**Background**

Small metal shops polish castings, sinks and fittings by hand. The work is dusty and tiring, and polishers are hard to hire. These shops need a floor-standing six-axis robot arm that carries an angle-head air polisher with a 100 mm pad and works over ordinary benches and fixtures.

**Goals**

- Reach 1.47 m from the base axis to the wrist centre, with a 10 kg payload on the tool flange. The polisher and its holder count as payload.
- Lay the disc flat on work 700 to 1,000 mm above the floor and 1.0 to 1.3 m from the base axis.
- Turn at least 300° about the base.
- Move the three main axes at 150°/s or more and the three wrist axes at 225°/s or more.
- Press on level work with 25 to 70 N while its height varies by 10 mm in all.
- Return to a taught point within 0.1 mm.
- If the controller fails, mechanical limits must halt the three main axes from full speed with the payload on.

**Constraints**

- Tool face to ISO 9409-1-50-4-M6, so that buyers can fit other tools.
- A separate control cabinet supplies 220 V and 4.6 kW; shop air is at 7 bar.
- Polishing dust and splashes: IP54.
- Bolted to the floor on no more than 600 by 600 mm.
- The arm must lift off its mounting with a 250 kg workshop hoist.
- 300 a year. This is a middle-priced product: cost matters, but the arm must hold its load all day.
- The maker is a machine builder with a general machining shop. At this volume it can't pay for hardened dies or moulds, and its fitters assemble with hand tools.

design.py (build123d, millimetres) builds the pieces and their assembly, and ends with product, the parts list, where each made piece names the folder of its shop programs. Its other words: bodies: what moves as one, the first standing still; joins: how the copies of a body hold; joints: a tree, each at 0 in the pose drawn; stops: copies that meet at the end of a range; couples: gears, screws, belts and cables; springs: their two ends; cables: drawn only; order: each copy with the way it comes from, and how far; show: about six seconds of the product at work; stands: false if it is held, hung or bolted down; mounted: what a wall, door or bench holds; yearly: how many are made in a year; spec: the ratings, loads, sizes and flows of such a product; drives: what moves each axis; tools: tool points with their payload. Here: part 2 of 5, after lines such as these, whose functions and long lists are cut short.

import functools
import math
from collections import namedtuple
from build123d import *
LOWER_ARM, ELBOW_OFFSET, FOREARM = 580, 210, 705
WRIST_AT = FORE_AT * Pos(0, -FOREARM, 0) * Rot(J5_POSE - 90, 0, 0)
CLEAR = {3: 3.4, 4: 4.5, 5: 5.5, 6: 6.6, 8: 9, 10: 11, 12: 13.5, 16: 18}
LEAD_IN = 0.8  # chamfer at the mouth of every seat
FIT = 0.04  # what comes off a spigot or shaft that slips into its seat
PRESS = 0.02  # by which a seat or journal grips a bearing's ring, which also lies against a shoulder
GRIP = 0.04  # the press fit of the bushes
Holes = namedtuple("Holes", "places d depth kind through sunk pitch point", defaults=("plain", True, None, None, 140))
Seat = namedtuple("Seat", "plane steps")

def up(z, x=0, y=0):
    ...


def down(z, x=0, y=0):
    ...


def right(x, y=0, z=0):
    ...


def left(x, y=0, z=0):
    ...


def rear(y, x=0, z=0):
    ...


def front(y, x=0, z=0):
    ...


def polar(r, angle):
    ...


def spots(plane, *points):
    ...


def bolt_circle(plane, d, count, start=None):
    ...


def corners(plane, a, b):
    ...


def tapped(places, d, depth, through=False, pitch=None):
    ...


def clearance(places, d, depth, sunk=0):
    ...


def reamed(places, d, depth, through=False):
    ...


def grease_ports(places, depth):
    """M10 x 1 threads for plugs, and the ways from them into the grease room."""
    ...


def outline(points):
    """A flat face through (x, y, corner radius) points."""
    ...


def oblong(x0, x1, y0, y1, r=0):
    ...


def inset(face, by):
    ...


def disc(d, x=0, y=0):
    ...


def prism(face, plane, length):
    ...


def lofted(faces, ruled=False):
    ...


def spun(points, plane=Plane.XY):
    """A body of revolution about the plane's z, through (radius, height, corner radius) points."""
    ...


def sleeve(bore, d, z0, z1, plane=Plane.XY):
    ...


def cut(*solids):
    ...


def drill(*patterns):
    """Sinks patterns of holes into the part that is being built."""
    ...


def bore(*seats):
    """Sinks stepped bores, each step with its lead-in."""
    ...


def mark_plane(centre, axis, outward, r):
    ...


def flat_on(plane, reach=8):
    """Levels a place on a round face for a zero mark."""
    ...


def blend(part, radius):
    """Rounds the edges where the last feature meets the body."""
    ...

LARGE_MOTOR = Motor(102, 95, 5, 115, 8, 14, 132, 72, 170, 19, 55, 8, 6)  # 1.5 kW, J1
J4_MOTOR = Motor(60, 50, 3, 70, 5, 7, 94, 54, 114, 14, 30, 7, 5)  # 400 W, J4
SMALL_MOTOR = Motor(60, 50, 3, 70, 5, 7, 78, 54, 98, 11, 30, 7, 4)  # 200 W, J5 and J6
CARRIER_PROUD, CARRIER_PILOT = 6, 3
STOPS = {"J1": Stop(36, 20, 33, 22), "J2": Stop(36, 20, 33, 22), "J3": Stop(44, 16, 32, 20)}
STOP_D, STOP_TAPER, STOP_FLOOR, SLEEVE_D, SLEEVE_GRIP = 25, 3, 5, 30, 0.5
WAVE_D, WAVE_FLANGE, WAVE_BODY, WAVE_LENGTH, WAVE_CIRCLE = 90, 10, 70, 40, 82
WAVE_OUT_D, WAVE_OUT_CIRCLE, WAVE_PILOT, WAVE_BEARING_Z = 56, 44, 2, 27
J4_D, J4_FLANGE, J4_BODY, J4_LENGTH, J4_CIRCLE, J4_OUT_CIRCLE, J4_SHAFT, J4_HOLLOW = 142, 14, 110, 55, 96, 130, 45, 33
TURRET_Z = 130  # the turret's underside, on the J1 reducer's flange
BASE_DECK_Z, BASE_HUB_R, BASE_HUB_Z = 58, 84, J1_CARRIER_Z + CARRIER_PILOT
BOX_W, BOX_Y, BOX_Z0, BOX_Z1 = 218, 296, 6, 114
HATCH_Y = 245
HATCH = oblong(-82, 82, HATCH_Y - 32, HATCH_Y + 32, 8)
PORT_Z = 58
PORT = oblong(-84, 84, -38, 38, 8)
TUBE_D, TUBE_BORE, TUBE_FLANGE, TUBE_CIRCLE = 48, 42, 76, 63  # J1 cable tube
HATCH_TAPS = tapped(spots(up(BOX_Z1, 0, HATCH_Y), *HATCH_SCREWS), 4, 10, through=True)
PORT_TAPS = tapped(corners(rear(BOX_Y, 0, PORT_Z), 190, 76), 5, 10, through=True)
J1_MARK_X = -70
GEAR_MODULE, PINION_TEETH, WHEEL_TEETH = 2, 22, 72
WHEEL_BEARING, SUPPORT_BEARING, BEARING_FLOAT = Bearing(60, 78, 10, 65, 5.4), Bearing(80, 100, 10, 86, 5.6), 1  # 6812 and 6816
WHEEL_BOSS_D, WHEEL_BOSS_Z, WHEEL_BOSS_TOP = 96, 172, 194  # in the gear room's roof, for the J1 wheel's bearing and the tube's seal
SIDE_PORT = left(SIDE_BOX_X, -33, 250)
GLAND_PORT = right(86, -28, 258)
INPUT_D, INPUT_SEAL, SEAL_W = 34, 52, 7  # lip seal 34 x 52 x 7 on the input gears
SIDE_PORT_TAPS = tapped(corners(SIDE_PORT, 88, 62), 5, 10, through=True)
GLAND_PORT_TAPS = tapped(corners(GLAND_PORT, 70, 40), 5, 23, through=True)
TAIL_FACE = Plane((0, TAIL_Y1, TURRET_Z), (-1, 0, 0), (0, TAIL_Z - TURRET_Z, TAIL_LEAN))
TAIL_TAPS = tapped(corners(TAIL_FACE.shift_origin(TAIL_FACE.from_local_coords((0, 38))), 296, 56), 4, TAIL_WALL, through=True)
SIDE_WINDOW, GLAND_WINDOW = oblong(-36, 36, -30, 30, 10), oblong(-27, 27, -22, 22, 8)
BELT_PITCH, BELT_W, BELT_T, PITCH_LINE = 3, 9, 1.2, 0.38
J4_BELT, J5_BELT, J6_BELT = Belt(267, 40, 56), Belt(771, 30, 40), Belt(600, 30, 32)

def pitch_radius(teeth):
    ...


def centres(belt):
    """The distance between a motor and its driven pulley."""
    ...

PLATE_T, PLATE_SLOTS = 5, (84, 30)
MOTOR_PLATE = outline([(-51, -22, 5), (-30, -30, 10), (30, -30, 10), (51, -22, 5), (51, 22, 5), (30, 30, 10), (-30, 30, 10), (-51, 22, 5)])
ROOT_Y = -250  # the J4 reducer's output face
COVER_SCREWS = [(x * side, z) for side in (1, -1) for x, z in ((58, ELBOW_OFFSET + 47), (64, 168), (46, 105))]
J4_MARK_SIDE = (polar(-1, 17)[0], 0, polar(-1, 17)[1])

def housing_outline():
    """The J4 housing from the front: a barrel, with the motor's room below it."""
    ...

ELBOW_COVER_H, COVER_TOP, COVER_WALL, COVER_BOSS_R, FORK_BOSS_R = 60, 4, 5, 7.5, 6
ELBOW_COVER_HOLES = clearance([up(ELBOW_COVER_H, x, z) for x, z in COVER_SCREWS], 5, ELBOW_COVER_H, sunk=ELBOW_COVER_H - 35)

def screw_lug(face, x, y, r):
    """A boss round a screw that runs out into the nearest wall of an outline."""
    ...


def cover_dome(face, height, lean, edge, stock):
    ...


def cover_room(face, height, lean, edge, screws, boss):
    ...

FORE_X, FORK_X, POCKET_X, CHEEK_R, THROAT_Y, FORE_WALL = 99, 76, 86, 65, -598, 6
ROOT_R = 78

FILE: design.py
SIDE_VIEW = [(-266, 20, 16), (-266, 72, 18), (-338, 105, 30), (-470, 104, 40), (-FOREARM, 50),
             (-FOREARM, -40), (-676, -50), (-608, -17, 200), (-530, 3, 200), (-427, 15, 300)]  # y, z
BELLY = [(-252, 72, -72, 72, 71), (-290, 77, -65, 74, 56), (-335, 82, -51, 74, 34), (-400, 84, -32, 74, 24),
         (-480, 84, -17, 70, 18), (-560, 84, -9, 60, 14), (-640, 84, -8, 50, 14)]  # y, half width, z0, z1, r
LUG_Y, LUG_Z = -298, -108
FLANK = [(66, [(-292, -36), (-350, 20), (-500, 20), (-500, -12), (-400, -29)]),
         (85, [(-318, -16), (-385, 20), (-490, 20), (-490, -6), (-400, -15)])]  # the flat on each side of the belly: x, and its corners as y, z
WRIST_MOTOR_X, WRIST_MOTOR_Z = 84, 58
J5_MOTOR_Y = round(-FOREARM + math.sqrt(centres(J5_BELT) ** 2 - WRIST_MOTOR_Z ** 2), 1)
J6_MOTOR_Y = round(-FOREARM + math.sqrt(centres(J6_BELT) ** 2 - WRIST_MOTOR_Z ** 2), 1)
J5_MOTOR_FACE, J6_MOTOR_FACE = right(WRIST_MOTOR_X, J5_MOTOR_Y, WRIST_MOTOR_Z), left(-WRIST_MOTOR_X, J6_MOTOR_Y, WRIST_MOTOR_Z)
FORK_SCREWS = [(-280, 27), (-298, 79), (-468, 97), (-678, 52), (-760, -21), (-640, -26), (-417, 22)]
TRUNNION_D, SUPPORT_D, SUPPORT_W = SUPPORT_BEARING[:3]
SUPPORT_X = -84  # the J5 reducer locates the wrist, and this bearing floats; both seats are bored in line in one set-up
ROOT_SEAT = Seat(rear(ROOT_Y + CARRIER_PILOT), [(J4_D, CARRIER_PILOT), (44, CARRIER_PILOT + 3)])
J5_SEAT = Seat(right(FORE_X, -FOREARM), [(WAVE_D + 2, FORE_X - POCKET_X), (WAVE_BODY, FORE_X - FORK_X)])
SUPPORT_SEAT = Seat(left(-FORE_X, -FOREARM), [(SUPPORT_D, FORE_X + SUPPORT_X + BEARING_FLOAT), (SUPPORT_D - 7, FORE_X - FORK_X)])
ROOT_TAPS = tapped(bolt_circle(rear(ROOT_Y), J4_OUT_CIRCLE, 12), 5, 13)
J5_RING_TAPS = tapped(bolt_circle(right(POCKET_X, -FOREARM), WAVE_CIRCLE, 8), 4, POCKET_X - FORK_X, through=True)
FORK_COVER_TAPS = [tapped([side(x, y, z) for y, z in FORK_SCREWS], 4, 10) for side, x in ((right, FORE_X), (left, -FORE_X))]
PLATE_TAPS = [tapped(corners(face, *PLATE_SLOTS), 5, WRIST_MOTOR_X - FORK_X, through=True) for face in (J5_MOTOR_FACE, J6_MOTOR_FACE)]
PLATE_BED = outline([(-92, -17, 7), (-55, -24, 7), (-34, -32, 7), (34, -32, 7), (55, -24, 7), (55, 24, 7), (34, 32, 7), (-34, 32, 7), (-55, 24, 7), (-92, 17, 7)])
BLOCK_AT, BLOCK_SIZE, JACK_H = -62, (12, 30, 10), 4.2  # the tension blocks, ahead of the motor plates
BLOCK_TAPS = [tapped(spots(face, (BLOCK_AT, -10), (BLOCK_AT, 10)), 4, WRIST_MOTOR_X - FORK_X, through=True) for face in (J5_MOTOR_FACE, J6_MOTOR_FACE)]
J5_MARK_ANGLE = 11
FOREARM_MARKS = [mark_plane((0, ROOT_Y - 5, 0), (0, 1, 0), J4_MARK_SIDE, ROOT_R),
                 mark_plane((-FORK_X - 7, -FOREARM, 0), (1, 0, 0), (0, *polar(-1, J5_MARK_ANGLE - 90)), CHEEK_R)]
RING_TAP = tapped([down(LUG_Z, 0, -282)], 14, 18)
ROOT_BORE = 36
# Each hand hole, with its length, leads to the plugs of the motor on the other side; the far one also to the cable clip and the earth screw
HAND_HOLES = [(right(WRIST_MOTOR_X, -516, 52), 80), (left(-WRIST_MOTOR_X, -362, 59), 60)]
FORE_CLIP_Y = -540
FORE_CLIP_TAP, FOREARM_EARTH_TAP = (tapped([right(-FORK_X, FORE_CLIP_Y, z)], 5, WRIST_MOTOR_X - FORK_X, through=True) for z in (47, 66))


@functools.cache
def side_outline():
    """The forearm and its covers from the side: the arch that ends in the J5 cheek."""
    with BuildSketch() as sketch:
        add(outline(SIDE_VIEW))
        add(disc(2 * CHEEK_R, -FOREARM, 0))
        fillet([v for v in sketch.vertices() if abs(math.hypot(v.X + FOREARM, v.Y) - CHEEK_R) < 0.01 and -700 < v.X < -650], 40)
    return sketch.face()


def belly(wall=0, rows=BELLY):
    return lofted([front(y) * oblong(-w + wall, w - wall, z0 + wall, z1 - wall, r - wall) for y, w, z0, z1, r in rows])


FORK_GAP = oblong(-FORK_X, FORK_X, -900, THROAT_Y, 30)


@functools.cache
def forearm_body(stock=0):
    with BuildPart() as part:
        add(prism(side_outline(), right(-FORE_X - stock), 2 * (FORE_X + stock)))
        add(belly())
        add([lofted([right(side * x) * outline(points) for x, points in FLANK], ruled=True) for side in (1, -1)])
        add(spun([(0, CARRIER_PILOT + stock), (ROOT_R, CARRIER_PILOT + stock), (ROOT_R, -17, 5), (0, -17)], rear(ROOT_Y)))
        add(lofted([up(z) * oblong(-26 - lean, 26 + lean, LUG_Y - lean, ROOT_Y - 4, 5) for z, lean in ((LUG_Z, 0), (-50, 1.5))]))
        cut(prism(FORK_GAP, up(-100), 250))
        for plane in FOREARM_MARKS:
            flat_on(plane)
    return part.part


@functools.cache
def forearm_rooms():
    """The cored rooms: the motors' room, and the belt pocket on each side."""
    with BuildPart() as room:
        add(prism(inset(side_outline(), FORE_WALL), right(-FORK_X), 2 * FORK_X))
        add(belly(FORE_WALL + 2))
        add(prism(oblong(-100, 100, THROAT_Y + FORE_WALL, ROOT_Y - 18), up(-100), 250), mode=Mode.INTERSECT)
        add(sleeve(0, ROOT_BORE, -30, 30, rear(ROOT_Y)))
    with BuildSketch() as pocket:
        add(inset(side_outline(), 5))
        add([screw_lug(side_outline(), y, z, 5.5) for y, z in FORK_SCREWS], mode=Mode.SUBTRACT)
        add(disc(2 * CHEEK_R, -FOREARM, 0), mode=Mode.SUBTRACT)
    floor = pocket.faces().sort_by(SortBy.AREA)[-1]
    pockets = []
    for face, (hand, length), x in zip((J5_MOTOR_FACE, J6_MOTOR_FACE), HAND_HOLES, (POCKET_X, -POCKET_X - 40)):
        with BuildPart() as side:
            add(prism(floor, right(x), 40))
            add(prism(oblong(-33, 33, -31.5, 31.5, 4), face.offset(-12), 20))
            add(prism(oblong(-length / 2, length / 2, -23, 23, 10), hand.offset(-12), 20))
        pockets.append(side.part)
    return room.part, *pockets


def make_forearm():
    with BuildPart() as part:
        add(forearm_body())
        cut(*forearm_rooms(), *(prism(PLATE_BED, face, 5) for face in (J5_MOTOR_FACE, J6_MOTOR_FACE)))
        bore(ROOT_SEAT, J5_SEAT, SUPPORT_SEAT)
        drill(ROOT_TAPS, J5_RING_TAPS, *FORK_COVER_TAPS, *PLATE_TAPS, *BLOCK_TAPS, RING_TAP, FORE_CLIP_TAP, FOREARM_EARTH_TAP)
    return part.part


FORK_COVER_H = 21
FORK_COVER_HOLES = clearance([up(FORK_COVER_H, y, z) for y, z in FORK_SCREWS], 4, FORK_COVER_H, sunk=FORK_COVER_H - 8)


def fork_cover_dome(stock=0):
    return cover_dome(side_outline(), FORK_COVER_H, 0.6, 14, stock)


def fork_cover_room():
    return cover_room(side_outline(), FORK_COVER_H, 0.6, 14, FORK_SCREWS, FORK_BOSS_R)


@functools.cache
def make_far_cover():
    with BuildPart() as part:
        add(fork_cover_dome())
        cut(fork_cover_room())
        drill(FORK_COVER_HOLES)
    return part.part


def make_near_cover():
    with BuildPart() as part:
        add(mirror(make_far_cover(), Plane.XZ, mode=Mode.PRIVATE))
    return part.part


# ---------------------------------------------------------------- wrist
DRUM_R, DRUM_X, NOSE_R, NOSE_Z, J6_SEAT_Z = 56, 74, 54, -104, -88
J5_OUT_X = POCKET_X + WAVE_FLANGE - WAVE_LENGTH
BEVEL_BORE, TRUNNION_CIRCLE = 56, 68
J5_OUT_SEAT = Seat(right(DRUM_X), [(WAVE_BODY + 3, DRUM_X - J5_OUT_X - WAVE_PILOT), (WAVE_OUT_D, DRUM_X - J5_OUT_X)])
TRUNNION_SEAT = Seat(left(-DRUM_X), [(BEVEL_BORE, 22)])
J6_HOUSING_T = 5  # the flange of the J6 shaft's bearing housing lies above the reducer, in the same bore
J6_FLOOR_Z = J6_SEAT_Z + J6_HOUSING_T
J6_SEAT = Seat(down(NOSE_Z), [(WAVE_D, J6_FLOOR_Z - NOSE_Z)])
J5_OUT_HOLES = clearance(bolt_circle(left(J5_OUT_X - 14), WAVE_OUT_CIRCLE, 8), 5, 14, sunk=2)
TRUNNION_TAPS = tapped(bolt_circle(left(-DRUM_X), TRUNNION_CIRCLE, 6), 4, 11)
WRIST_MARK = mark_plane((-62, 0, 0), (1, 0, 0), (0, *polar(-1, J5_MARK_ANGLE)), DRUM_R)
WRIST_GREASE = grease_ports([up(60.5), rear(60, 0, -10)], 20)  # inlet and outlet
J6_RING_TAPS = tapped(bolt_circle(down(J6_FLOOR_Z), WAVE_CIRCLE, 8), 4, 11)


@functools.cache
def wrist_body(stock=0):
    with BuildPart() as part:
        add(spun([(0, -DRUM_X - stock), (DRUM_R, -DRUM_X - stock), (DRUM_R, DRUM_X + stock), (0, DRUM_X + stock)], right(0)))
        add(sleeve(0, 2 * NOSE_R, NOSE_Z - stock, -10))
        blend(part, 6)
        add(lofted([front(y) * oblong(-w, w, z0, z1, 4)
                    for y, w, z0, z1 in ((60, 23, -60, 26), (42, 41, -62, 59.5), (0, 42, -63, 60.5), (-42, 41, -62, 59.5), (-60, 23, -60, 26))], ruled=True))
        flat_on(WRIST_MARK)
    return part.part


@functools.cache
def wrist_room():
    """The cored room of the mitre gears."""
    with BuildPart() as part:
        add(spun([(0, -110), (25, -110), (25, -53), (47, -53, 10), (47, J5_OUT_X - 14, 10), (0, J5_OUT_X - 14)], right(0)))
        add(spun([(0, -135), (42, -135), (42, J6_FLOOR_Z - 3), (33, J6_FLOOR_Z - 3), (33, -65, 4), (40, -56, 6), (40, -20), (0, -20)]))
    return part.part


def make_wrist_body():
    with BuildPart() as part:
        add(wrist_body())
        cut(wrist_room())
        bore(J5_OUT_SEAT, TRUNNION_SEAT, J6_SEAT)
        drill(J5_OUT_HOLES, TRUNNION_TAPS, J6_RING_TAPS, *WRIST_GREASE)
    return part.part


# ---------------------------------------------------------------- plates of the base and turret
PORT_PLATE, PORT_PLATE_T = oblong(-104, 104, -46, 46, 5), 5
# Bulkhead housings: Han 16 B for the motors and Han 6 B for the encoders, so that neither hood fits the other's socket.
Han = namedtuple("Han", "x cut screws")
HANS, HAN_Y = (Han(42, 82, 103), Han(-59, 48, 70)), -10
CONNECTOR_CUTS = [Pos(han.x, HAN_Y) * oblong(-han.cut / 2, han.cut / 2, -17.5, 17.5, 3) for han in HANS]
CONNECTOR_TAPS = tapped([p for han in HANS for p in corners(up(PORT_PLATE_T, han.x, HAN_Y), han.screws, 32)], 4, PORT_PLATE_T, through=True)
AIR_INLET_TAP = tapped([up(PORT_PLATE_T, -20, 26)], 14, PORT_PLATE_T, through=True, pitch=1)
PORT_PLANE = rear(BOX_Y, 0, PORT_Z)
GASKET_T, GASKET_GAP = 1, 0.85  # the sheet, and what the screws leave of it


def matching(taps, plane, thickness):
    """Clearance holes in a plate that lies on a plane, over the given threads."""
    return clearance([up(thickness, *tuple(plane.to_local_coords(p.origin))[:2]) for p in taps.places], taps.d, thickness)


PORT_PLATE_HOLES = matching(PORT_TAPS, PORT_PLANE, PORT_PLATE_T)


def make_connector_plate():
    with BuildPart() as part:
        with BuildSketch():
            add(PORT_PLATE)
            add(CONNECTOR_CUTS, mode=Mode.SUBTRACT)
        extrude(amount=PORT_PLATE_T)
        drill(PORT_PLATE_HOLES, CONNECTOR_TAPS, AIR_INLET_TAP)
    return part.part


HATCH_PLANE, BATTERY_COVER, BATTERY_COVER_T = up(BOX_Z1, 0, HATCH_Y), oblong(-100, 100, -43, 43, 5), 3
BOARD_W, BOARD_H, BOARD_T, BOARD_SCREWS, BOARD_PLUG_X, STANDOFF_H = 150, 58, 1.6, (140, 48), 66, 8
BATTERY_COVER_HOLES = matching(HATCH_TAPS, HATCH_PLANE, BATTERY_COVER_T)
STANDOFF_HOLES = Holes(corners(up(BATTERY_COVER_T), *BOARD_SCREWS), 4.2, BATTERY_COVER_T)
BOARD_HOLES = Holes(corners(up(BOARD_T), *BOARD_SCREWS), 3.2, BOARD_T)
HOLDERS = [(20, 10), (20, -10)]  # the plus ends of two AA holders
HOLDER_PEGS = Holes([p for x, y in HOLDERS for p in spots(up(BOARD_T, x, y), (-2.75, -6), (-49.25, 6))], 2.65, BOARD_T)
BOARD_PLANE = down(BOX_Z1 + GASKET_GAP + BATTERY_COVER_T - STANDOFF_H, 0, HATCH_Y)


def make_battery_cover():
    with BuildPart() as part:
        extrude(BATTERY_COVER, BATTERY_COVER_T)
        drill(BATTERY_COVER_HOLES, STANDOFF_HOLES)
    return part.part


def make_battery_board():
    with BuildPart() as part:
        with BuildSketch():
            Rectangle(BOARD_W, BOARD_H)
        extrude(amount=BOARD_T)
        drill(BOARD_HOLES, HOLDER_PEGS)
    return part.part


SIDE_PLATE, GLAND_PLATE, TURRET_PLATE_T = oblong(-52, 52, -38, 38, 6), oblong(-42, 42, -27, 27, 6), 5
SIDE_PLATE_HOLES, GLAND_PLATE_HOLES = matching(SIDE_PORT_TAPS, SIDE_PORT, TURRET_PLATE_T), matching(GLAND_PORT_TAPS, GLAND_PORT, TURRET_PLATE_T)
SIDE_CONDUIT_TAP = tapped([up(TURRET_PLATE_T, -8, -4)], 36, TURRET_PLATE_T, through=True, pitch=1.5)
SIDE_AIR_TAP = tapped([up(TURRET_PLATE_T, 26, 10)], 14, TURRET_PLATE_T, through=True, pitch=1)
MOTOR_GLAND_TAP = tapped([up(TURRET_PLATE_T)], 32, TURRET_PLATE_T, through=True, pitch=1.5)


def make_conduit_plate():
    with BuildPart() as part:
        extrude(SIDE_PLATE, TURRET_PLATE_T)
        drill(SIDE_PLATE_HOLES, SIDE_CONDUIT_TAP, SIDE_AIR_TAP)
    return part.part


def make_gland_plate():
    with BuildPart() as part:
        extrude(GLAND_PLATE, TURRET_PLATE_T)
        drill(GLAND_PLATE_HOLES, MOTOR_GLAND_TAP)
    return part.part


TAIL_COVER_T, MARK_GAP = 2, 16  # its lower edge steps round the zero mark
TAIL_COVER = outline([(-158, 3, 4), (-J1_MARK_X - MARK_GAP, 3, 2), (-J1_MARK_X - MARK_GAP, 16, 3), (-J1_MARK_X + MARK_GAP, 16, 3), (-J1_MARK_X + MARK_GAP, 3, 2),
                      (158, 3, 4), (158, 74, 4), (-158, 74, 4)])
TAIL_COVER_HOLES = matching(TAIL_TAPS, TAIL_FACE, TAIL_COVER_T)


def make_tail_cover():
    with BuildPart() as part:
        extrude(TAIL_COVER, TAIL_COVER_T)
        drill(TAIL_COVER_HOLES)
    return part.part


# Gaskets under the plates and covers: the outline, the opening, and the holes of what lies on them.
def rim_opening(face, screws, boss):
    with BuildSketch() as sketch:
        add(inset(face, COVER_WALL))
        add([screw_lug(face, x, y, boss) for x, y in screws], mode=Mode.SUBTRACT)
    return sketch.faces().sort_by(SortBy.AREA)[-1]


def punched(holes):
    return Holes([up(GASKET_T, p.origin.X, p.origin.Y) for p in holes.places], holes.d, GASKET_T)


GASKETS = {
    "Connector gasket": (PORT_PLATE, PORT, punched(PORT_PLATE_HOLES)),
    "Battery gasket": (BATTERY_COVER, Pos(0, -HATCH_Y) * HATCH, punched(BATTERY_COVER_HOLES)),
    "Conduit gasket": (SIDE_PLATE, SIDE_WINDOW, punched(SIDE_PLATE_HOLES)),
    "Gland gasket": (GLAND_PLATE, GLAND_WINDOW, punched(GLAND_PLATE_HOLES)),
    "Elbow gasket": (housing_outline(), rim_opening(housing_outline(), COVER_SCREWS, COVER_BOSS_R), punched(ELBOW_COVER_HOLES)),
    "Fork gasket": (side_outline(), rim_opening(side_outline(), FORK_SCREWS, FORK_BOSS_R), punched(FORK_COVER_HOLES)),
}


def make_gasket(name):
    face, opening, holes = GASKETS[name]
    with BuildPart() as part:
        with BuildSketch():
            add(face)
            add(opening, mode=Mode.SUBTRACT)
        extrude(amount=GASKET_T)
        drill(holes)
    return part.part


# A pair of marks faces across each axis. They are glued on line to line while the calibrated arm stands at zero.
MARK_W, MARK_L, MARK_T, MARK_LINE, MARK_DEPTH = 11, 24, 1, 0.45, 0.3


def make_zero_mark():
    with BuildPart() as part:
        with BuildSketch():
            RectangleRounded(MARK_W, MARK_L, 1)
        extrude(amount=MARK_T)
        with Locations((0, 0, MARK_T)):
            Box(MARK_W - 2, MARK_LINE, 2 * MARK_DEPTH, mode=Mode.SUBTRACT)
    return part.part


# ---------------------------------------------------------------- turned pieces of the drives
# A turned piece is two lists of (radius, height), outside and inside, each from the low end up.
def turned(outside, inside=None):
    inside = inside or [(0, outside[0][1]), (0, outside[-1][1])]
    return spun([*outside, *inside[::-1]])


def keyway(shaft, key, z0, z1):
    """DIN 6885 keyway in a hub, along +x."""
    cut(prism(oblong(0, keyway_top(shaft, key), -key / 2, key / 2), up(z0), z1 - z0))


def keyway_top(shaft, key):
    return shaft / 2 + key / 2 - 0.2


def key_top(shaft, key):
    return shaft / 2 + key / 2 - 0.5


TUBE_T, TUBE_L = 5, WHEEL_BOSS_TOP + 1 - BASE_DECK_Z
J1_TUBE = ([(TUBE_FLANGE / 2, -TUBE_T), (TUBE_FLANGE / 2, 0), ((TUBE_D - FIT) / 2, 0), ((TUBE_D - FIT) / 2, TUBE_L - 2), (TUBE_D / 2 - 0.8, TUBE_L)],
           [(TUBE_BORE / 2 + 3, -TUBE_T), (TUBE_BORE / 2, 3 - TUBE_T), (TUBE_BORE / 2, TUBE_L - 1), (TUBE_BORE / 2 + 1, TUBE_L)])

J1_TUBE_HOLES = clearance(bolt_circle(down(-TUBE_T), TUBE_CIRCLE, 4), 4, TUBE_T)
TUBE_GROOVE_D, TUBE_GROOVE_Z, TUBE_GROOVE_W = TUBE_D - 2.4, 8, 2  # for an O-ring 45 x 1.5


def make_j1_tube():
    with BuildPart() as part:
        add(turned(*J1_TUBE))
        cut(sleeve(TUBE_GROOVE_D, TUBE_D, TUBE_GROOVE_Z, TUBE_GROOVE_Z + TUBE_GROOVE_W))
        drill(J1_TUBE_HOLES)
    return part.part


J4_TUBE_L, J4_TUBE_R, J4_TUBE_BORE = 94, 15.5, 26
J4_TUBE = ([(21.8, -2.9), (21.8, 0), (J4_TUBE_R, 0), (J4_TUBE_R, J4_TUBE_L - 0.5), (J4_TUBE_R - 0.5, J4_TUBE_L)],
           [(J4_TUBE_BORE / 2 + 1.5, -2.9), (J4_TUBE_BORE / 2, -1.4), (J4_TUBE_BORE / 2, J4_TUBE_L - 1), (J4_TUBE_BORE / 2 + 1, J4_TUBE_L)])


def make_j4_tube():
    with BuildPart() as part:
        add(turned(*J4_TUBE))
    return part.part


def stop_profile(joint):
    """The shank slips into its seat, in retaining compound, and tapers into the neck."""
    foot, neck, out, _ = STOPS[joint]
    r = (STOP_D - FIT) / 2
    return [(r - 0.6, 0), (r, 0.6), (r, foot - STOP_TAPER), (neck / 2, foot), (neck / 2, foot + out - 1), (neck / 2 - 1, foot + out)]


def make_stop_pin(joint):
    with BuildPart() as part:
        add(turned(stop_profile(joint)))
    return part.part


# What comes off each tooth. J1's pair is hobbed last, from tempered bar, and not quenched; its flanks bear 300 MPa at rated torque and 520 at peak.
# It has 0.08 of backlash, on centres that are held to 0.02, which is 0.05 of lost motion at full reach.
BACKLASH, MITRE_BACKLASH = 0.04, 0.12


def flank(module, teeth, backlash=BACKLASH):
    """(radius, angle from the tooth's middle) up an involute flank of 20 degrees."""
    def involute(r):
        pressure = math.acos(min(base / r, 1))
        return math.tan(pressure) - pressure
    pitch = module * teeth / 2
    base, root, tip = pitch * math.cos(math.radians(20)), pitch - 1.25 * module, pitch + module
    half = (math.pi * module - 2 * backlash) / 4 / pitch + involute(pitch)
    radii = [root + (tip - root) * k / 6 for k in range(7)]
    return [(r, math.degrees(half - involute(r))) for r in radii]


def gear_outline(module, teeth):
    side, step = flank(module, teeth), 360 / teeth
    with BuildSketch() as sketch:
        with BuildLine():
            for k in range(teeth):
                rising, falling = [polar(r, k * step - a) for r, a in side], [polar(r, k * step + a) for r, a in side[::-1]]
                Spline(*rising)
                ThreePointArc(rising[-1], polar(side[-1][0], k * step), falling[0])
                Spline(*falling)
                Line(falling[-1], polar(side[0][0], (k + 1) * step - side[0][1]))
        make_face()
    return sketch.face()


WHEEL_W, WHEEL_BORE, WHEEL_CIRCLE, WHEEL_Z = 16, 58, 72, TURRET_Z + 24
WHEEL_R = GEAR_MODULE * (WHEEL_TEETH + 2) / 2
# The centre gear runs in the reducer below the wheel, and the wheel's hub in a bearing in the turret above it.
WHEEL_SHOULDER, WHEEL_JOURNAL, WHEEL_PILOT, WHEEL_HOLLOW = WHEEL_BOSS_Z - WHEEL_Z, WHEEL_BEARING.bore + PRESS, 5, TUBE_D + 4
WHEEL_L = WHEEL_SHOULDER + WHEEL_BEARING.width
J1_WHEEL = ([(WHEEL_R, 0), (WHEEL_R, WHEEL_W), (WHEEL_BEARING.bore / 2 + 1, WHEEL_W), (WHEEL_BEARING.bore / 2 + 1, WHEEL_SHOULDER),
             (WHEEL_JOURNAL / 2, WHEEL_SHOULDER), (WHEEL_JOURNAL / 2, WHEEL_L - LEAD_IN), (WHEEL_JOURNAL / 2 - LEAD_IN, WHEEL_L)],
            [(WHEEL_BORE / 2 + LEAD_IN, 0), (WHEEL_BORE / 2, LEAD_IN), (WHEEL_BORE / 2, WHEEL_PILOT), (WHEEL_HOLLOW / 2, WHEEL_PILOT),
             (WHEEL_HOLLOW / 2, WHEEL_L - LEAD_IN), (WHEEL_HOLLOW / 2 + LEAD_IN, WHEEL_L)])
WHEEL_HOLES = clearance(bolt_circle(up(WHEEL_W), WHEEL_CIRCLE, 6), 5, WHEEL_W, sunk=6.5)


def make_j1_wheel():
    with BuildPart() as part:
        extrude(gear_outline(GEAR_MODULE, WHEEL_TEETH), WHEEL_W)
        add(turned(J1_WHEEL[0][2:]))
        cut(turned(J1_WHEEL[1]))
        drill(WHEEL_HOLES)
    return part.part


PINION_HUB_R, PINION_HUB_L, PINION_L, PINION_R = 17, 35, 53, GEAR_MODULE * (PINION_TEETH + 2) / 2
PINION_WEB = LARGE_MOTOR.shaft_l - LARGE_MOTOR.collar + 0.5
J1_PINION = ([(PINION_HUB_R - 1, 0), (PINION_HUB_R, 1), (PINION_HUB_R, PINION_HUB_L), (PINION_R, PINION_HUB_L), (PINION_R, PINION_L)],
             [(LARGE_MOTOR.shaft / 2 + 0.5, 0), (LARGE_MOTOR.shaft / 2, 0.5), (LARGE_MOTOR.shaft / 2, PINION_WEB), (13.5, PINION_WEB), (13.5, PINION_L)])


def make_j1_pinion():
    with BuildPart() as part:
        add(turned(J1_PINION[0][:3]))
        extrude(up(PINION_HUB_L) * gear_outline(GEAR_MODULE, PINION_TEETH), PINION_L - PINION_HUB_L)
        cut(turned(J1_PINION[1]))
        keyway(LARGE_MOTOR.shaft, LARGE_MOTOR.key, 0, PINION_L)
    return part.part


# Catalogue pulleys with finished bores: teeth, the outside with the toothed band between z0 and z1, and the bore.
Pulley = namedtuple("Pulley", "teeth z0 z1 outside inside")
HTD_FLANK, HTD_DEPTH = ((0.3, 1.05), (0.65, 0.88)), 1.25  # (depth, half width) of a 3M groove's flared flank, between a round tip and a round root
SHAFT_D, KEY = 12, 4


def tip_radius(teeth):
    return round(pitch_radius(teeth) - PITCH_LINE, 2)


def bored(d, length):
    return [(d / 2 + 0.4, 0), (d / 2, 0.4), (d / 2, length - 0.4), (d / 2 + 0.4, length)]


def wrist_pulley(teeth):
    r = tip_radius(teeth)
    return Pulley(teeth, 2, 14, [(8.5, 0), (8.5, 2), (r, 2), (r, 14), (r + 2.5, 14), (r + 2.5, 16)], [*bored(SHAFT_D, 16)[:2], (SHAFT_D / 2, 12.5), (9, 12.5), (9, 16)])


MOTOR_HUB_R, MOTOR_PULLEY_L = {SMALL_MOTOR: 13, J4_MOTOR: 15}, 21


def motor_pulley(teeth, m):
    r, hub = tip_radius(teeth), MOTOR_HUB_R[m]
    return Pulley(teeth, 10, MOTOR_PULLEY_L, [(hub, 0), (hub, 8), (r + 2.5, 8), (r + 2.5, 10), (r, 10), (r, MOTOR_PULLEY_L)], bored(m.shaft, MOTOR_PULLEY_L))


def set_screw_tap(m):
    return tapped([right(MOTOR_HUB_R[m], 0, 4)], 4, MOTOR_HUB_R[m] - m.shaft / 2, through=True)


# The J4 pulley is centred on the end of the reducer's hollow shaft and screwed to its face.
J4_TIP_R, J4_PULLEY_L, J4_PULLEY_PILOT, J4_PULLEY_CIRCLE = tip_radius(J4_BELT.teeth), 13, 3, 39
J4_PULLEY = Pulley(J4_BELT.teeth, 2, J4_PULLEY_L, [(J4_TIP_R + 2.5, 0), (J4_TIP_R + 2.5, 2), (J4_TIP_R, 2), (J4_TIP_R, J4_PULLEY_L)],
                   [*bored(J4_SHAFT, 0)[:2], (J4_SHAFT / 2, J4_PULLEY_PILOT), (J4_HOLLOW / 2, J4_PULLEY_PILOT), (J4_HOLLOW / 2, J4_PULLEY_L)])
J4_PULLEY_HOLES = clearance(bolt_circle(up(J4_PULLEY_L), J4_PULLEY_CIRCLE, 4), 3, J4_PULLEY_L - J4_PULLEY_PILOT)


def htd_outline(teeth):
    tip, step = tip_radius(teeth), 360 / teeth
    side = [(tip - depth, math.degrees(half / (tip - depth))) for depth, half in HTD_FLANK]
    with BuildSketch() as sketch:
        with BuildLine():
            for k in range(teeth):
                falling, rising = [polar(r, k * step - a) for r, a in side], [polar(r, k * step + a) for r, a in side[::-1]]
                Line(*falling)
                ThreePointArc(falling[-1], polar(tip - HTD_DEPTH, k * step), rising[0])
                Line(*rising)
                ThreePointArc(rising[-1], polar(tip, (k + 0.5) * step), polar(side[0][0], (k + 1) * step - side[0][1]))
        make_face()
    return sketch.face()


def toothed(pulley):
    with BuildPart() as part:
        add(turned(pulley.outside))
        cut(sleeve(0, 4 * tip_radius(pulley.teeth), pulley.z0, pulley.z1))
        extrude(up(pulley.z0) * htd_outline(pulley.teeth), pulley.z1 - pulley.z0, dir=(0, 0, 1))
        cut(turned(pulley.inside))
    return part.part


def make_motor_pulley(belt, m):
    with BuildPart() as part:
        add(toothed(motor_pulley(belt.motor_teeth, m)))
        keyway(m.shaft, m.key, 0, MOTOR_PULLEY_L)
        drill(set_screw_tap(m))
    return part.part


def make_j4_pulley():
    with BuildPart() as part:
        add(toothed(J4_PULLEY))
        drill(J4_PULLEY_HOLES)
    return part.part


def make_wrist_pulley(belt):
    with BuildPart() as part:
        add(toothed(wrist_pulley(belt.teeth)))
        keyway(SHAFT_D, KEY, 0, 16)
    return part.part


PLATE_SEAT = Seat(down(0), [(SMALL_MOTOR.pilot, PLATE_T)])
PLATE_MOTOR_TAPS = tapped(bolt_circle(down(0), SMALL_MOTOR.circle, 4), 5, PLATE_T, through=True)


def plate_slots(angle):
    """The four slots in which a motor plate slides to tension its belt."""
    return [Pos(p.origin) * SlotOverall(9.5, CLEAR[5], angle, mode=Mode.PRIVATE).face() for p in corners(up(0), *PLATE_SLOTS)]


WRIST_PLATE_SLOTS, J4_PLATE_SLOTS = plate_slots(0), plate_slots(90)


def motor_plate(slots):
    with BuildPart() as part:
        with BuildSketch():
            add(MOTOR_PLATE)
            add(slots, mode=Mode.SUBTRACT)
        extrude(amount=PLATE_T)
        bore(PLATE_SEAT)
        drill(PLATE_MOTOR_TAPS)
    return part.part


def make_wrist_motor_plate():
    return motor_plate(WRIST_PLATE_SLOTS)


def make_j4_motor_plate():
    return motor_plate(J4_PLATE_SLOTS)


BLOCK = oblong(-BLOCK_SIZE[0] / 2, BLOCK_SIZE[0] / 2, -BLOCK_SIZE[1] / 2, BLOCK_SIZE[1] / 2)
BLOCK_HOLES = clearance(spots(up(BLOCK_SIZE[2]), (0, -10), (0, 10)), 4, BLOCK_SIZE[2])
JACK_TAP = tapped([left(-BLOCK_SIZE[0] / 2, 0, JACK_H)], 4, BLOCK_SIZE[0], through=True)


def make_tension_block():
    with BuildPart() as part:
        extrude(BLOCK, BLOCK_SIZE[2])
        drill(BLOCK_HOLES, JACK_TAP)
    return part.part


# The trunnion and the cross shaft are drawn from the wrist's near face outward.
PULLEY_X, BEVEL_BACK, BEVEL_SEAT, SMALL_BEARING, SMALL_BEARING_W = 97, 54, 29.5, 28, 8  # ball bearings 6001
INNER_Z, OUTER_Z = BEVEL_BACK - DRUM_X, PULLEY_X - DRUM_X
COLLAR_D, SHAFT_SEAL, SHAFT_SEAL_Z = 15, 24, INNER_Z + SMALL_BEARING_W + 1 + SEAL_W  # a lip seal 15 x 24 x 7 keeps the gears' grease from the J6 belt
JOURNAL_Z, SEAT_R = SUPPORT_W - SUPPORT_X - DRUM_X, (SMALL_BEARING - PRESS) / 2
TRUNNION = ([((BEVEL_BORE - FIT) / 2 - LEAD_IN, INNER_Z), ((BEVEL_BORE - FIT) / 2, INNER_Z + LEAD_IN),
             ((BEVEL_BORE - FIT) / 2, 0), (TRUNNION_D / 2 - LEAD_IN, 0), ((TRUNNION_D + PRESS) / 2, LEAD_IN),
             ((TRUNNION_D + PRESS) / 2, JOURNAL_Z), (TRUNNION_D / 2 + 2.5, JOURNAL_Z), (TRUNNION_D / 2 + 2.5, OUTER_Z)],
            [(SEAT_R + 0.5, INNER_Z), (SEAT_R, INNER_Z + 0.5), (SEAT_R, INNER_Z + SMALL_BEARING_W), (SHAFT_SEAL / 2 + 0.5, INNER_Z + SMALL_BEARING_W),
             (SHAFT_SEAL / 2, SHAFT_SEAL_Z - SEAL_W), (SHAFT_SEAL / 2, SHAFT_SEAL_Z), (10.5, SHAFT_SEAL_Z),
             (10.5, OUTER_Z - SMALL_BEARING_W), (SEAT_R, OUTER_Z - SMALL_BEARING_W), (SEAT_R, OUTER_Z - 0.5), (SEAT_R + 0.5, OUTER_Z)])
TRUNNION_HOLES = clearance(bolt_circle(up(OUTER_Z), TRUNNION_CIRCLE, 6), 4, OUTER_Z, sunk=6)
TRUNNION_JACKS = tapped(bolt_circle(up(OUTER_Z), TRUNNION_CIRCLE, 2, 0), 6, OUTER_Z, through=True)  # for screws that push it out


def make_trunnion():
    with BuildPart() as part:
        add(turned(*TRUNNION))
        drill(TRUNNION_HOLES, TRUNNION_JACKS)
    return part.part


# The shaft of a mitre gear: its ends, the ends of the collar between its bearings, and the middles of its two keys.
Shaft = namedtuple("Shaft", "z0 z1 collar0 collar1 keys")
CROSS_SHAFT = Shaft(BEVEL_SEAT + 0.5 - DRUM_X, OUTER_Z + 12, INNER_Z + SMALL_BEARING_W, OUTER_Z - SMALL_BEARING_W, (INNER_Z - 7, OUTER_Z + 6))
KEY_L, KEY_FLOOR = 10, key_top(SHAFT_D, KEY) - KEY

# The J6 shaft and its bearing housing are drawn from the reducer's back face, with the output along +z.
J6_BEARINGS_Z, J6_HUB_Z = (J6_SEAT_Z + BEVEL_BACK, -1 - SMALL_BEARING_W), 15
J6_SHAFT = Shaft(J6_SEAT_Z + BEVEL_SEAT + 0.5, J6_HUB_Z - 0.5, J6_BEARINGS_Z[0] + SMALL_BEARING_W, J6_BEARINGS_Z[1], (J6_BEARINGS_Z[0] - 7, 6))
J6_HOUSING = ([(19, J6_BEARINGS_Z[0]), (19, -J6_HOUSING_T), (WAVE_D / 2 - 0.5, -J6_HOUSING_T), ((WAVE_D - FIT) / 2, 0.5 - J6_HOUSING_T), ((WAVE_D - FIT) / 2, 0)],
              [(SEAT_R + 0.5, J6_BEARINGS_Z[0]), (SEAT_R, J6_BEARINGS_Z[0] + 0.5), (SEAT_R, J6_SHAFT.collar0), (12, J6_SHAFT.collar0),
               (12, J6_SHAFT.collar1), (SEAT_R, J6_SHAFT.collar1), (SEAT_R, -0.5), (SEAT_R + 0.5, 0)])
J6_HOUSING_HOLES = clearance(bolt_circle(up(0), WAVE_CIRCLE, 8), 4, J6_HOUSING_T)


def make_j6_bearing_housing():
    with BuildPart() as part:
        add(turned(*J6_HOUSING))
        drill(J6_HOUSING_HOLES)
    return part.part


def shaft_profile(shaft):
    r, collar = SHAFT_D / 2, COLLAR_D / 2
    return [(r - 0.5, shaft.z0), (r, shaft.z0 + 0.5), (r, shaft.collar0), (collar - 0.5, shaft.collar0), (collar, shaft.collar0 + 1.5),
            (collar, shaft.collar1), (r, shaft.collar1), (r, shaft.z1 - 0.5), (r - 0.5, shaft.z1)]


def keyseats(shaft):
    return [Plane((KEY_FLOOR, 0, z), (0, 0, 1), (1, 0, 0)) for z in shaft.keys]


def end_taps(shaft):
    return [tapped([down(shaft.z0)], 4, 10), tapped([up(shaft.z1)], 4, 10)]


def make_key(length=KEY_L, width=KEY):
    with BuildPart() as part:
        with BuildSketch():
            SlotOverall(length, width)
        extrude(amount=width)
    return part.part


def keyed_shaft(shaft):
    with BuildPart() as part:
        add(turned(shaft_profile(shaft)))
        cut(*(seat * make_key() for seat in keyseats(shaft)))
        drill(*end_taps(shaft))
    return part.part


def make_cross_shaft():
    return keyed_shaft(CROSS_SHAFT)


def make_j6_shaft():
    return keyed_shaft(J6_SHAFT)


# The cap and the tool flange are drawn from their upper faces down.
CAP_R, CAP_H, CAP_SPIGOT = 50, 22, 6.2
J6_CAP = ([(WAVE_D / 2 - 0.6, 0), (WAVE_D / 2 - 0.1, 0.5), (WAVE_D / 2 - 0.1, CAP_SPIGOT), (CAP_R, CAP_SPIGOT), (CAP_R, CAP_H - 2), (CAP_R - 2, CAP_H)],
          bored(WAVE_BODY + 0.4, CAP_H))
CAP_HOLES = clearance(bolt_circle(up(CAP_H), WAVE_CIRCLE, 8), 4, CAP_H, sunk=5)
CAP_MARK = mark_plane((0, 0, 14), (0, 0, 1), (-1, 0, 0), CAP_R)


def make_j6_cap():
    with BuildPart() as part:
        add(turned(*J6_CAP))
        drill(CAP_HOLES)
        width, depth = CAP_HOLES.sunk
        for place in CAP_HOLES.places:  # the screws' pockets run out through the rim
            cut(prism(oblong(0, CAP_R, -width / 2, width / 2), Plane(place.origin, (place.origin.X, place.origin.Y, 0), (0, 0, -1)), depth))
        flat_on(CAP_MARK, 9)
    return part.part


# ISO 9409-1-50-4-M6 tool face
FLANGE_R, FLANGE_H, FLANGE_PILOT, FLANGE_CENTRE, FLANGE_CIRCLE = 38, 15, 63, 31.5, 50
FLANGE_Z = J6_SEAT_Z - WAVE_LENGTH - FLANGE_H
TOOL_FLANGE = ([(FLANGE_R - 0.5, -WAVE_PILOT), (FLANGE_R, 0.5 - WAVE_PILOT), (FLANGE_R, 10), (FLANGE_R - 1, 11), ((FLANGE_PILOT - FIT) / 2, 11),
                ((FLANGE_PILOT - FIT) / 2, FLANGE_H - 0.5), (FLANGE_PILOT / 2 - 0.5, FLANGE_H)],
               [(WAVE_OUT_D / 2 + 0.5, -WAVE_PILOT), (WAVE_OUT_D / 2, 0.5 - WAVE_PILOT), (WAVE_OUT_D / 2, 0), (10, 0), (10, FLANGE_H - 6), (FLANGE_CENTRE / 2, FLANGE_H - 6),
                (FLANGE_CENTRE / 2, FLANGE_H - 0.4), (FLANGE_CENTRE / 2 + 0.4, FLANGE_H)])
FLANGE_HOLES = clearance(bolt_circle(up(FLANGE_H), WAVE_OUT_CIRCLE, 8), 5, FLANGE_H, sunk=5.5)
FLANGE_TAPS = tapped(bolt_circle(up(FLANGE_H), FLANGE_CIRCLE, 4), 6, 10)
FLANGE_DOWEL = reamed(spots(up(FLANGE_H), (0, FLANGE_CIRCLE / 2)), 6, 7)
FLANGE_MARK = mark_plane((0, 0, 4.5), (0, 0, 1), (-1, 0, 0), FLANGE_R)


def make_tool_flange():
    with BuildPart() as part:
        add(turned(*TOOL_FLANGE))
        drill(FLANGE_HOLES, FLANGE_TAPS, FLANGE_DOWEL)
        flat_on(FLANGE_MARK)
    return part.part


# ---------------------------------------------------------------- hose ring
RING_ROD, RING_R, RING_STEM, RING_THREAD = 14, 32, 64, 26
RING_BENDS, RING_STRAIGHT = (150, 150), 8  # bent in two strokes
RING_AT = Pos(RING_TAP.places[0].origin) * Pos(0, 0, 15) * Rot(0, 0, -30)


def make_hose_ring():
    with BuildPart() as part:
        with BuildLine(Plane.XZ):
            angle = 180 + RING_BENDS[0]
            (x, y), (u, v) = polar(RING_R, angle), polar(RING_STRAIGHT, angle + 90)
            Line((0, 0), (0, -RING_STEM))
            CenterArc((RING_R, -RING_STEM), RING_R, 180, RING_BENDS[0])
            Line((RING_R + x, y - RING_STEM), (RING_R + x + u, y + v - RING_STEM))
            CenterArc((RING_R + u, v - RING_STEM), RING_R, angle, RING_BENDS[1])
        with BuildSketch():
            Circle(RING_ROD / 2)
        sweep()
    return part.part


# ---------------------------------------------------------------- floating tool holder, drawn from the adapter's upper face
TOOL_T, TOOL_W, TOOL_RECESS = 12, 124, 3
TOOL_AT = WRIST_AT * Pos(0, 0, FLANGE_Z + TOOL_RECESS)
FRONT_Y, BACK_Y, UPRIGHT_H, FLOAT_GAP, FLOAT_TRAVEL = -139, 17, 125, 45, 12
INNER_Y, FIXED_Z = FRONT_Y + TOOL_T, -UPRIGHT_H - TOOL_T
FLOAT_Z = FIXED_Z - FLOAT_GAP - TOOL_T  # the floating plate's underside
GUIDE_Y, REAR_ROD_Y = -96, 8
RODS = [(x, y) for y in (GUIDE_Y, REAR_ROD_Y) for x in (-29, 29)]
TOP_SCREWS, GUSSET_SCREWS, GUSSET_TOP_Y, GUSSET_FEET, UPRIGHT_FEET = (-51, 0, 51), (-26, -70, -113), -84, (-90, -25), (-40, 40)
STRAP_Y, STRAP_W, STRAP_T, STRAP_SCREW_X = (-15, -66), 28, 1.5, 35
POLISHER_R, POLISHER_Z, SPINDLE_Y = 22, FLOAT_Z - 26.5, -119
CHEEK_X, CHEEK_Y, CHEEK_H = 30, (-143, -107), 44
ADAPTER = outline([(-TOOL_W / 2, INNER_Y), (TOOL_W / 2, INNER_Y), (TOOL_W / 2, -100, 40), (42, 44, 40), (-42, 44, 40), (-TOOL_W / 2, -100, 40)])
ADAPTER_SEAT = Seat(up(0), [(FLANGE_PILOT, TOOL_RECESS)])
ADAPTER_HOLES = clearance(bolt_circle(down(-TOOL_T), FLANGE_CIRCLE, 4), 6, TOOL_T - TOOL_RECESS, sunk=5)
ADAPTER_DOWEL = reamed([up(-TOOL_RECESS, 0, -FLANGE_CIRCLE / 2)], 6, 5.3)
ADAPTER_GUSSET_HOLE = clearance([up(0, 0, GUSSET_TOP_Y)], 5, TOOL_T, sunk=5.5)
ADAPTER_TAPS = tapped([front(INNER_Y, x, -TOOL_T / 2) for x in TOP_SCREWS], 5, 12)


def make_adapter_plate():
    with BuildPart() as part:
        extrude(ADAPTER, -TOOL_T)
        bore(ADAPTER_SEAT)
        drill(ADAPTER_HOLES, ADAPTER_DOWEL, ADAPTER_GUSSET_HOLE, ADAPTER_TAPS)
    return part.part


UPRIGHT = oblong(-TOOL_W / 2, TOOL_W / 2, -UPRIGHT_H, 0)
UPRIGHT_HOLES = clearance([*(front(FRONT_Y, x, -TOOL_T / 2) for x in TOP_SCREWS), *(front(FRONT_Y, 0, z) for z in GUSSET_SCREWS)], 5, TOOL_T, sunk=5.5)
UPRIGHT_SPARES = tapped(corners(front(FRONT_Y, 0, -74), 102, 69), 6, TOOL_T, through=True)
UPRIGHT_TAPS = tapped([down(-UPRIGHT_H, x, FRONT_Y + TOOL_T / 2) for x in UPRIGHT_FEET], 5, 12)


def make_upright_plate():
    with BuildPart() as part:
        extrude(front(INNER_Y) * UPRIGHT, TOOL_T)
        drill(UPRIGHT_HOLES, UPRIGHT_SPARES, UPRIGHT_TAPS)
    return part.part


GUSSET = outline([(INNER_Y, -TOOL_T), (INNER_Y, -UPRIGHT_H), (BACK_Y, -UPRIGHT_H), (-34, -38, 20), (-36, -TOOL_T)])
GUSSET_TAPS = [tapped([front(INNER_Y, 0, z) for z in GUSSET_SCREWS], 5, 12), tapped([up(-TOOL_T, 0, GUSSET_TOP_Y)], 5, 12),
               tapped([down(-UPRIGHT_H, 0, y) for y in GUSSET_FEET], 5, 12)]


def make_gusset():
    with BuildPart() as part:
        extrude(right(-TOOL_T / 2) * GUSSET, TOOL_T)
        drill(*GUSSET_TAPS)
    return part.part


FIXED_PLATE = oblong(-TOOL_W / 2, TOOL_W / 2, FRONT_Y, BACK_Y)
FIXED_HOLES = clearance([*(down(FIXED_Z, x, FRONT_Y + TOOL_T / 2) for x in UPRIGHT_FEET), *(down(FIXED_Z, 0, y) for y in GUSSET_FEET)], 5, TOOL_T, sunk=5.5)
ROD_D, ROD_HEAD, ROD_HEAD_H, ROD_GRIP = 6, 8, 2.5, 0.03  # pressed in up to their heads
ROD_SEATS = Holes([up(-UPRIGHT_H, x, y) for x, y in RODS], ROD_D, TOOL_T, "ream", sunk=(ROD_HEAD + 0.5, ROD_HEAD_H))


def make_fixed_plate():
    with BuildPart() as part:
        extrude(up(FIXED_Z) * FIXED_PLATE, TOOL_T)
        drill(FIXED_HOLES, ROD_SEATS)
    return part.part


BUSH_D, BUSH_HEAD, BUSH_L = 8, 6, TOOL_T + FLOAT_GAP - FLOAT_TRAVEL
FLOATING_PLATE = oblong(-TOOL_W / 2, TOOL_W / 2, FRONT_Y - 8, BACK_Y + 8)
BUSH_SEATS = reamed([down(FLOAT_Z, x, y) for x, y in RODS], BUSH_D, TOOL_T, through=True)
STRAP_TAPS = tapped([down(FLOAT_Z, x, y) for y in STRAP_Y for x in (-STRAP_SCREW_X, STRAP_SCREW_X)], 5, TOOL_T, through=True)
CHEEK_SCREWS = [(CHEEK_X + TOOL_T / 2, y) for y in (CHEEK_Y[0] + 7, CHEEK_Y[1] - 7)]
FLOATING_HOLES = clearance([up(FLOAT_Z + TOOL_T, x, y) for x, y in CHEEK_SCREWS], 5, TOOL_T, sunk=5.5)


def make_floating_plate():
    with BuildPart() as part:
        extrude(up(FLOAT_Z) * FLOATING_PLATE, TOOL_T)
        drill(BUSH_SEATS, STRAP_TAPS, FLOATING_HOLES)
    return part.part


CHEEK = oblong(*CHEEK_Y, FLOAT_Z - CHEEK_H, FLOAT_Z)
CHEEK_TAPS = tapped([up(FLOAT_Z, x, y) for x, y in CHEEK_SCREWS], 5, 12)
CHEEK_HOLE = clearance([right(CHEEK_X + TOOL_T, SPINDLE_Y, POLISHER_Z)], 8, TOOL_T)  # for the thread of the polisher's side handle


def make_cheek_plate():
    with BuildPart() as part:
        extrude(right(CHEEK_X) * CHEEK, TOOL_T)
        drill(CHEEK_TAPS, CHEEK_HOLE)
    return part.part


# A rod is drawn from the fixed plate's underside down; the washer under its nut is the float's lower stop.
ROD_SHOULDER, ROD_TIP, ROD_WASHER_T, ROD_R = FLOAT_GAP + TOOL_T + BUSH_HEAD, 8, 0.8, (ROD_D - 0.08) / 2
GUIDE_ROD = [(ROD_HEAD / 2, -TOOL_T), (ROD_HEAD / 2, ROD_HEAD_H - TOOL_T), ((ROD_D + ROD_GRIP) / 2, ROD_HEAD_H - TOOL_T), ((ROD_D + ROD_GRIP) / 2, -0.5), (ROD_R, 0),
             (ROD_R, ROD_SHOULDER), (1.5, ROD_SHOULDER), (1.5, ROD_SHOULDER + 1), (2, ROD_SHOULDER + 1), (2, ROD_SHOULDER + ROD_TIP - 0.5), (1.5, ROD_SHOULDER + ROD_TIP)]


def make_guide_rod():
    with BuildPart() as part:
        add(turned(GUIDE_ROD))
    return part.part


# A bush rises inside its spring, and its end is the upper stop. Only the front pair guides: drawn CuSn8, greased, on ground rods, 51 long and 23 from the spindle,
# which would jam at a friction of 1.1 (0.34 on the disc's front rim) and runs at about 0.1. The rear pair clears its rods by 0.3 all round
BUSH = [(6, -BUSH_HEAD), (6, 0), ((BUSH_D + GRIP) / 2, 0), ((BUSH_D + GRIP) / 2, TOOL_T - 0.5), (3.95, TOOL_T), (3.95, BUSH_L - 0.8), (3.75, BUSH_L)]
REAR_BUSH_BORE = 6.5


def bush(hole):
    with BuildPart() as part:
        add(turned(BUSH, [(hole / 2, -BUSH_HEAD), (hole / 2, BUSH_L)]))
    return part.part


def make_guide_bush():
    return bush(ROD_D)


def make_rear_bush():
    return bush(REAR_BUSH_BORE)


# The front springs have 1.03 N/mm each and the rear ones 0.17, so that they push near the spindle.
# With the float's 22 N of weight the disc presses down with 32 N at first touch and 60 N at the upper stop.
Coil = namedtuple("Coil", "d wire")
FRONT_SPRING, REAR_SPRING, SPRING_COILS, SPRING_FREE = Coil(10.5, 1.1), Coil(10, 0.7), 15, FLOAT_GAP + 4


def coil(size):
    with BuildPart() as part:
        add(sleeve(size.d - 2 * size.wire, size.d, 0, FLOAT_GAP))
    return part.part


def make_spring():
    return coil(FRONT_SPRING)


def make_rear_spring():
    return coil(REAR_SPRING)


STRAP_FOOT, STRAP_BEND, STRAP_DROP = 42, 2, FLOAT_Z - POLISHER_Z
STRAP_HOLES = clearance([down(-STRAP_T, x) for x in (-STRAP_SCREW_X, STRAP_SCREW_X)], 5, STRAP_T)


def make_strap():
    r, t, bottom = POLISHER_R, STRAP_T, -STRAP_DROP - POLISHER_R
    with BuildPart() as part:
        with BuildSketch(Plane.XZ):
            with BuildLine():
                for side in (1, -1):
                    for across, level, bend in ((r, 0, STRAP_BEND + t), (r + t, -t, STRAP_BEND)):
                        FilletPolyline((side * STRAP_FOOT, level), (side * across, level), (side * across, -STRAP_DROP), radius=bend)
                    Line((side * STRAP_FOOT, 0), (side * STRAP_FOOT, -t))
                for grow in (0, t):
                    ThreePointArc((-r - grow, -STRAP_DROP), (0, bottom - grow), (r + grow, -STRAP_DROP))
            make_face()
        extrude(amount=STRAP_W / 2, both=True)
        drill(STRAP_HOLES)
    return part.part


CUSHION, CUSHION_T = oblong(-17, 17, -86, 2, 3), 5  # the straps squeeze it by 0.5


def make_cushion():
    with BuildPart() as part:
        extrude(CUSHION, CUSHION_T)
    return part.part


# ---------------------------------------------------------------- standard parts
CAP_HEADS = {3: (5.5, 2.5), 4: (7, 3), 5: (8.5, 4), 6: (10, 5), 8: (13, 6), 10: (16, 8)}  # head, key
BUTTON_HEADS = {4: (7.6, 2.2, 2.5), 5: (9.5, 2.75, 3)}  # head, height, key


def hexagon(flats, z0, z1):
    with BuildPart() as part:
        with BuildSketch(up(z0)):
            RegularPolygon(flats / 2, 6, major_radius=False)
        extrude(amount=z1 - z0)
    return part.part


def shank(d, length):
    tip = min(0.12 * d, 0.6)
    return [(0, -length), (d / 2 - tip, -length), (d / 2, tip - length), (d / 2, 0)]


@functools.cache
def make_screw(standard, d, length):
    with BuildPart() as part:
        if standard == "ISO4762":
            head, key = CAP_HEADS[d]
            add(spun([*shank(d, length), (head / 2, 0), (head / 2, 0.9 * d), (0.45 * head, d), (0, d)]))
            cut(hexagon(key, 0.45 * d, d))
        elif standard == "ISO7380":
            head, height, key = BUTTON_HEADS[d]
            add(spun([*shank(d, length), (head / 2, 0), (head / 2, 0.15 * height), (0.45 * head, 0.45 * height), (0.22 * head, height), (0, height)]))
            cut(hexagon(key, 0.4 * height, height))
        elif standard == "ISO4017":
            add(spun([*shank(d, length), (0, 0)]))
            add(hexagon(1.5 * d, 0, 0.625 * d))
        else:
            add(spun([*shank(d, length), (0, 0)]))
            if standard == "ISO4026":
                cut(hexagon(d / 2, -0.4 * length, 0))
    return part.part


def make_nut(d, flats, height):
    with BuildPart() as part:
        add(hexagon(flats, 0, height))
        cut(sleeve(0, d, 0, height))
    return part.part


def make_lock_nut():
    with BuildPart() as part:
        add(make_nut(4, 7, 3.2))
        add(turned([(3.3, 3.2), (2.8, 5)], [(2, 3.2), (2, 5)]))
    return part.part


def make_washer(hole, d, thickness):
    with BuildPart() as part:
        add(sleeve(hole, d, 0, thickness))
    return part.part


def make_dowel(d, length):
    with BuildPart() as part:
        add(turned([(d / 2 - 0.6, 0), (d / 2, 0.6), (d / 2, length - 0.6), (d / 2 - 0.6, length)]))
    return part.part


def make_o_ring(hole, cord):
    with BuildPart() as part:
        Torus((hole + cord) / 2, cord / 2)
    return part.part


def make_lip_seal(shaft, d):
    r = shaft / 2
    with BuildPart() as part:
        add(spun([(r + 0.5, 0), (d / 2, 0), (d / 2, SEAL_W), (d / 2 - 1.5, SEAL_W), (d / 2 - 1.5, 1.5), (r + 2.5, 1.5), (r + 2.5, 6), (r + 1, 6), (r - 0.2, 4.5), (r + 1, 2)]))
    return part.part


CONDUIT_D, FITTING_BORE = 35, 31


def make_conduit_fitting():
    with BuildPart() as part:
        add(turned([(18, -10), (18, 0), (21, 0), (21, 8), (22, 9), (22, 22), (20.5, 24)], [(FITTING_BORE / 2, -10), (FITTING_BORE / 2, 8), (18.5, 8), (18.5, 24)]))
        add(hexagon(44, 0, 7))
        cut(sleeve(0, FITTING_BORE, 0, 7))
    return part.part


def make_buffer(joint):
    foot, neck, out, _ = STOPS[joint]
    r = (neck - SLEEVE_GRIP) / 2
    with BuildPart() as part:
        add(spun([(r, foot), (SLEEVE_D / 2, foot), (SLEEVE_D / 2, foot + out, 1.5), (r, foot + out)]))
    return part.part


def make_standoff():
    with BuildPart() as part:
        add(spun([(0, 0), (2.1, 0), (2.1, STANDOFF_H), (1.5, STANDOFF_H), (1.5, 2), (0, 2)]))
    return part.part


def make_eye_bolt():
    with BuildPart() as part:
        add(spun([*shank(8, 13), (9, 0), (6, 5), (0, 5)]))
        with Locations(front(0, 0, 15)):
            Torus(10, 3.2)
    return part.part


def make_grease_plug(d=10):
    with BuildPart() as part:
        add(spun([*shank(d, d - 2), (0, 0)]))
        cut(hexagon(d / 2, -4, 0))
    return part.part


HOSE_D, TOOL_HOSE_D, UNION_L = 10, 8, 20  # hoses of polyurethane 10 x 7 and of nylon 8 x 6


def make_air_union():
    with BuildPart() as part:
        add(turned([(7, -UNION_L), (7, 6), (8, 6), (8, UNION_L)]))
        add(hexagon(17, 0, 5))
        cut(sleeve(0, HOSE_D, -UNION_L, UNION_L))
    return part.part


def make_hose_reducer():
    with BuildPart() as part:
        add(turned([(7, -UNION_L), (7, 2 - UNION_L), (8, 2 - UNION_L), (8, 5), (6.5, 7), (6.5, UNION_L)],
                   [(HOSE_D / 2, -UNION_L), (HOSE_D / 2, 0), (TOOL_HOSE_D / 2, 2), (TOOL_HOSE_D / 2, UNION_L)]))
    return part.part


TIED = Plane(Pos(-17.5, 0, 0) * Rot(95, 0, 0))  # the hose reducer, seen from the ring's stem


def make_hose_tie():
    with BuildPart() as part:
        add(sleeve(RING_ROD, RING_ROD + 3, -2.4, 2.4))
        add(sleeve(16, 19, -2.4, 2.4, TIED))
    return part.part


HOSE_BESIDE = (CONDUIT_D + HOSE_D) / 2 + 2


def make_conduit_tie():
    """Tight round the conduit and round the hose."""
    with BuildPart() as part:
        with BuildSketch():
            add([disc(CONDUIT_D + 2.4), disc(HOSE_D + 2.4, HOSE_BESIDE)])
            add([disc(CONDUIT_D), disc(HOSE_D, HOSE_BESIDE)], mode=Mode.SUBTRACT)
        extrude(amount=1.8, both=True)
    return part.part


# The harness: twelve motor leads round the air hose or the earth lead. For each motor, where its power and encoder lead lie.
INNER, OUTER, EARTH_D = 9.3, 15, 3
LAY = {1: (OUTER, 22.5, 337.5), 2: (OUTER, 67.5, 247.5), 3: (INNER, 315, 135), 4: (INNER, 45, 180), 5: (INNER, 270, 0), 6: (INNER, 90, 225)}
POWER_LEAD_D, ENCODER_LEAD_D = {1: 9, 2: 9, 3: 8, 4: 5.5, 5: 5.5, 6: 5.5}, 5
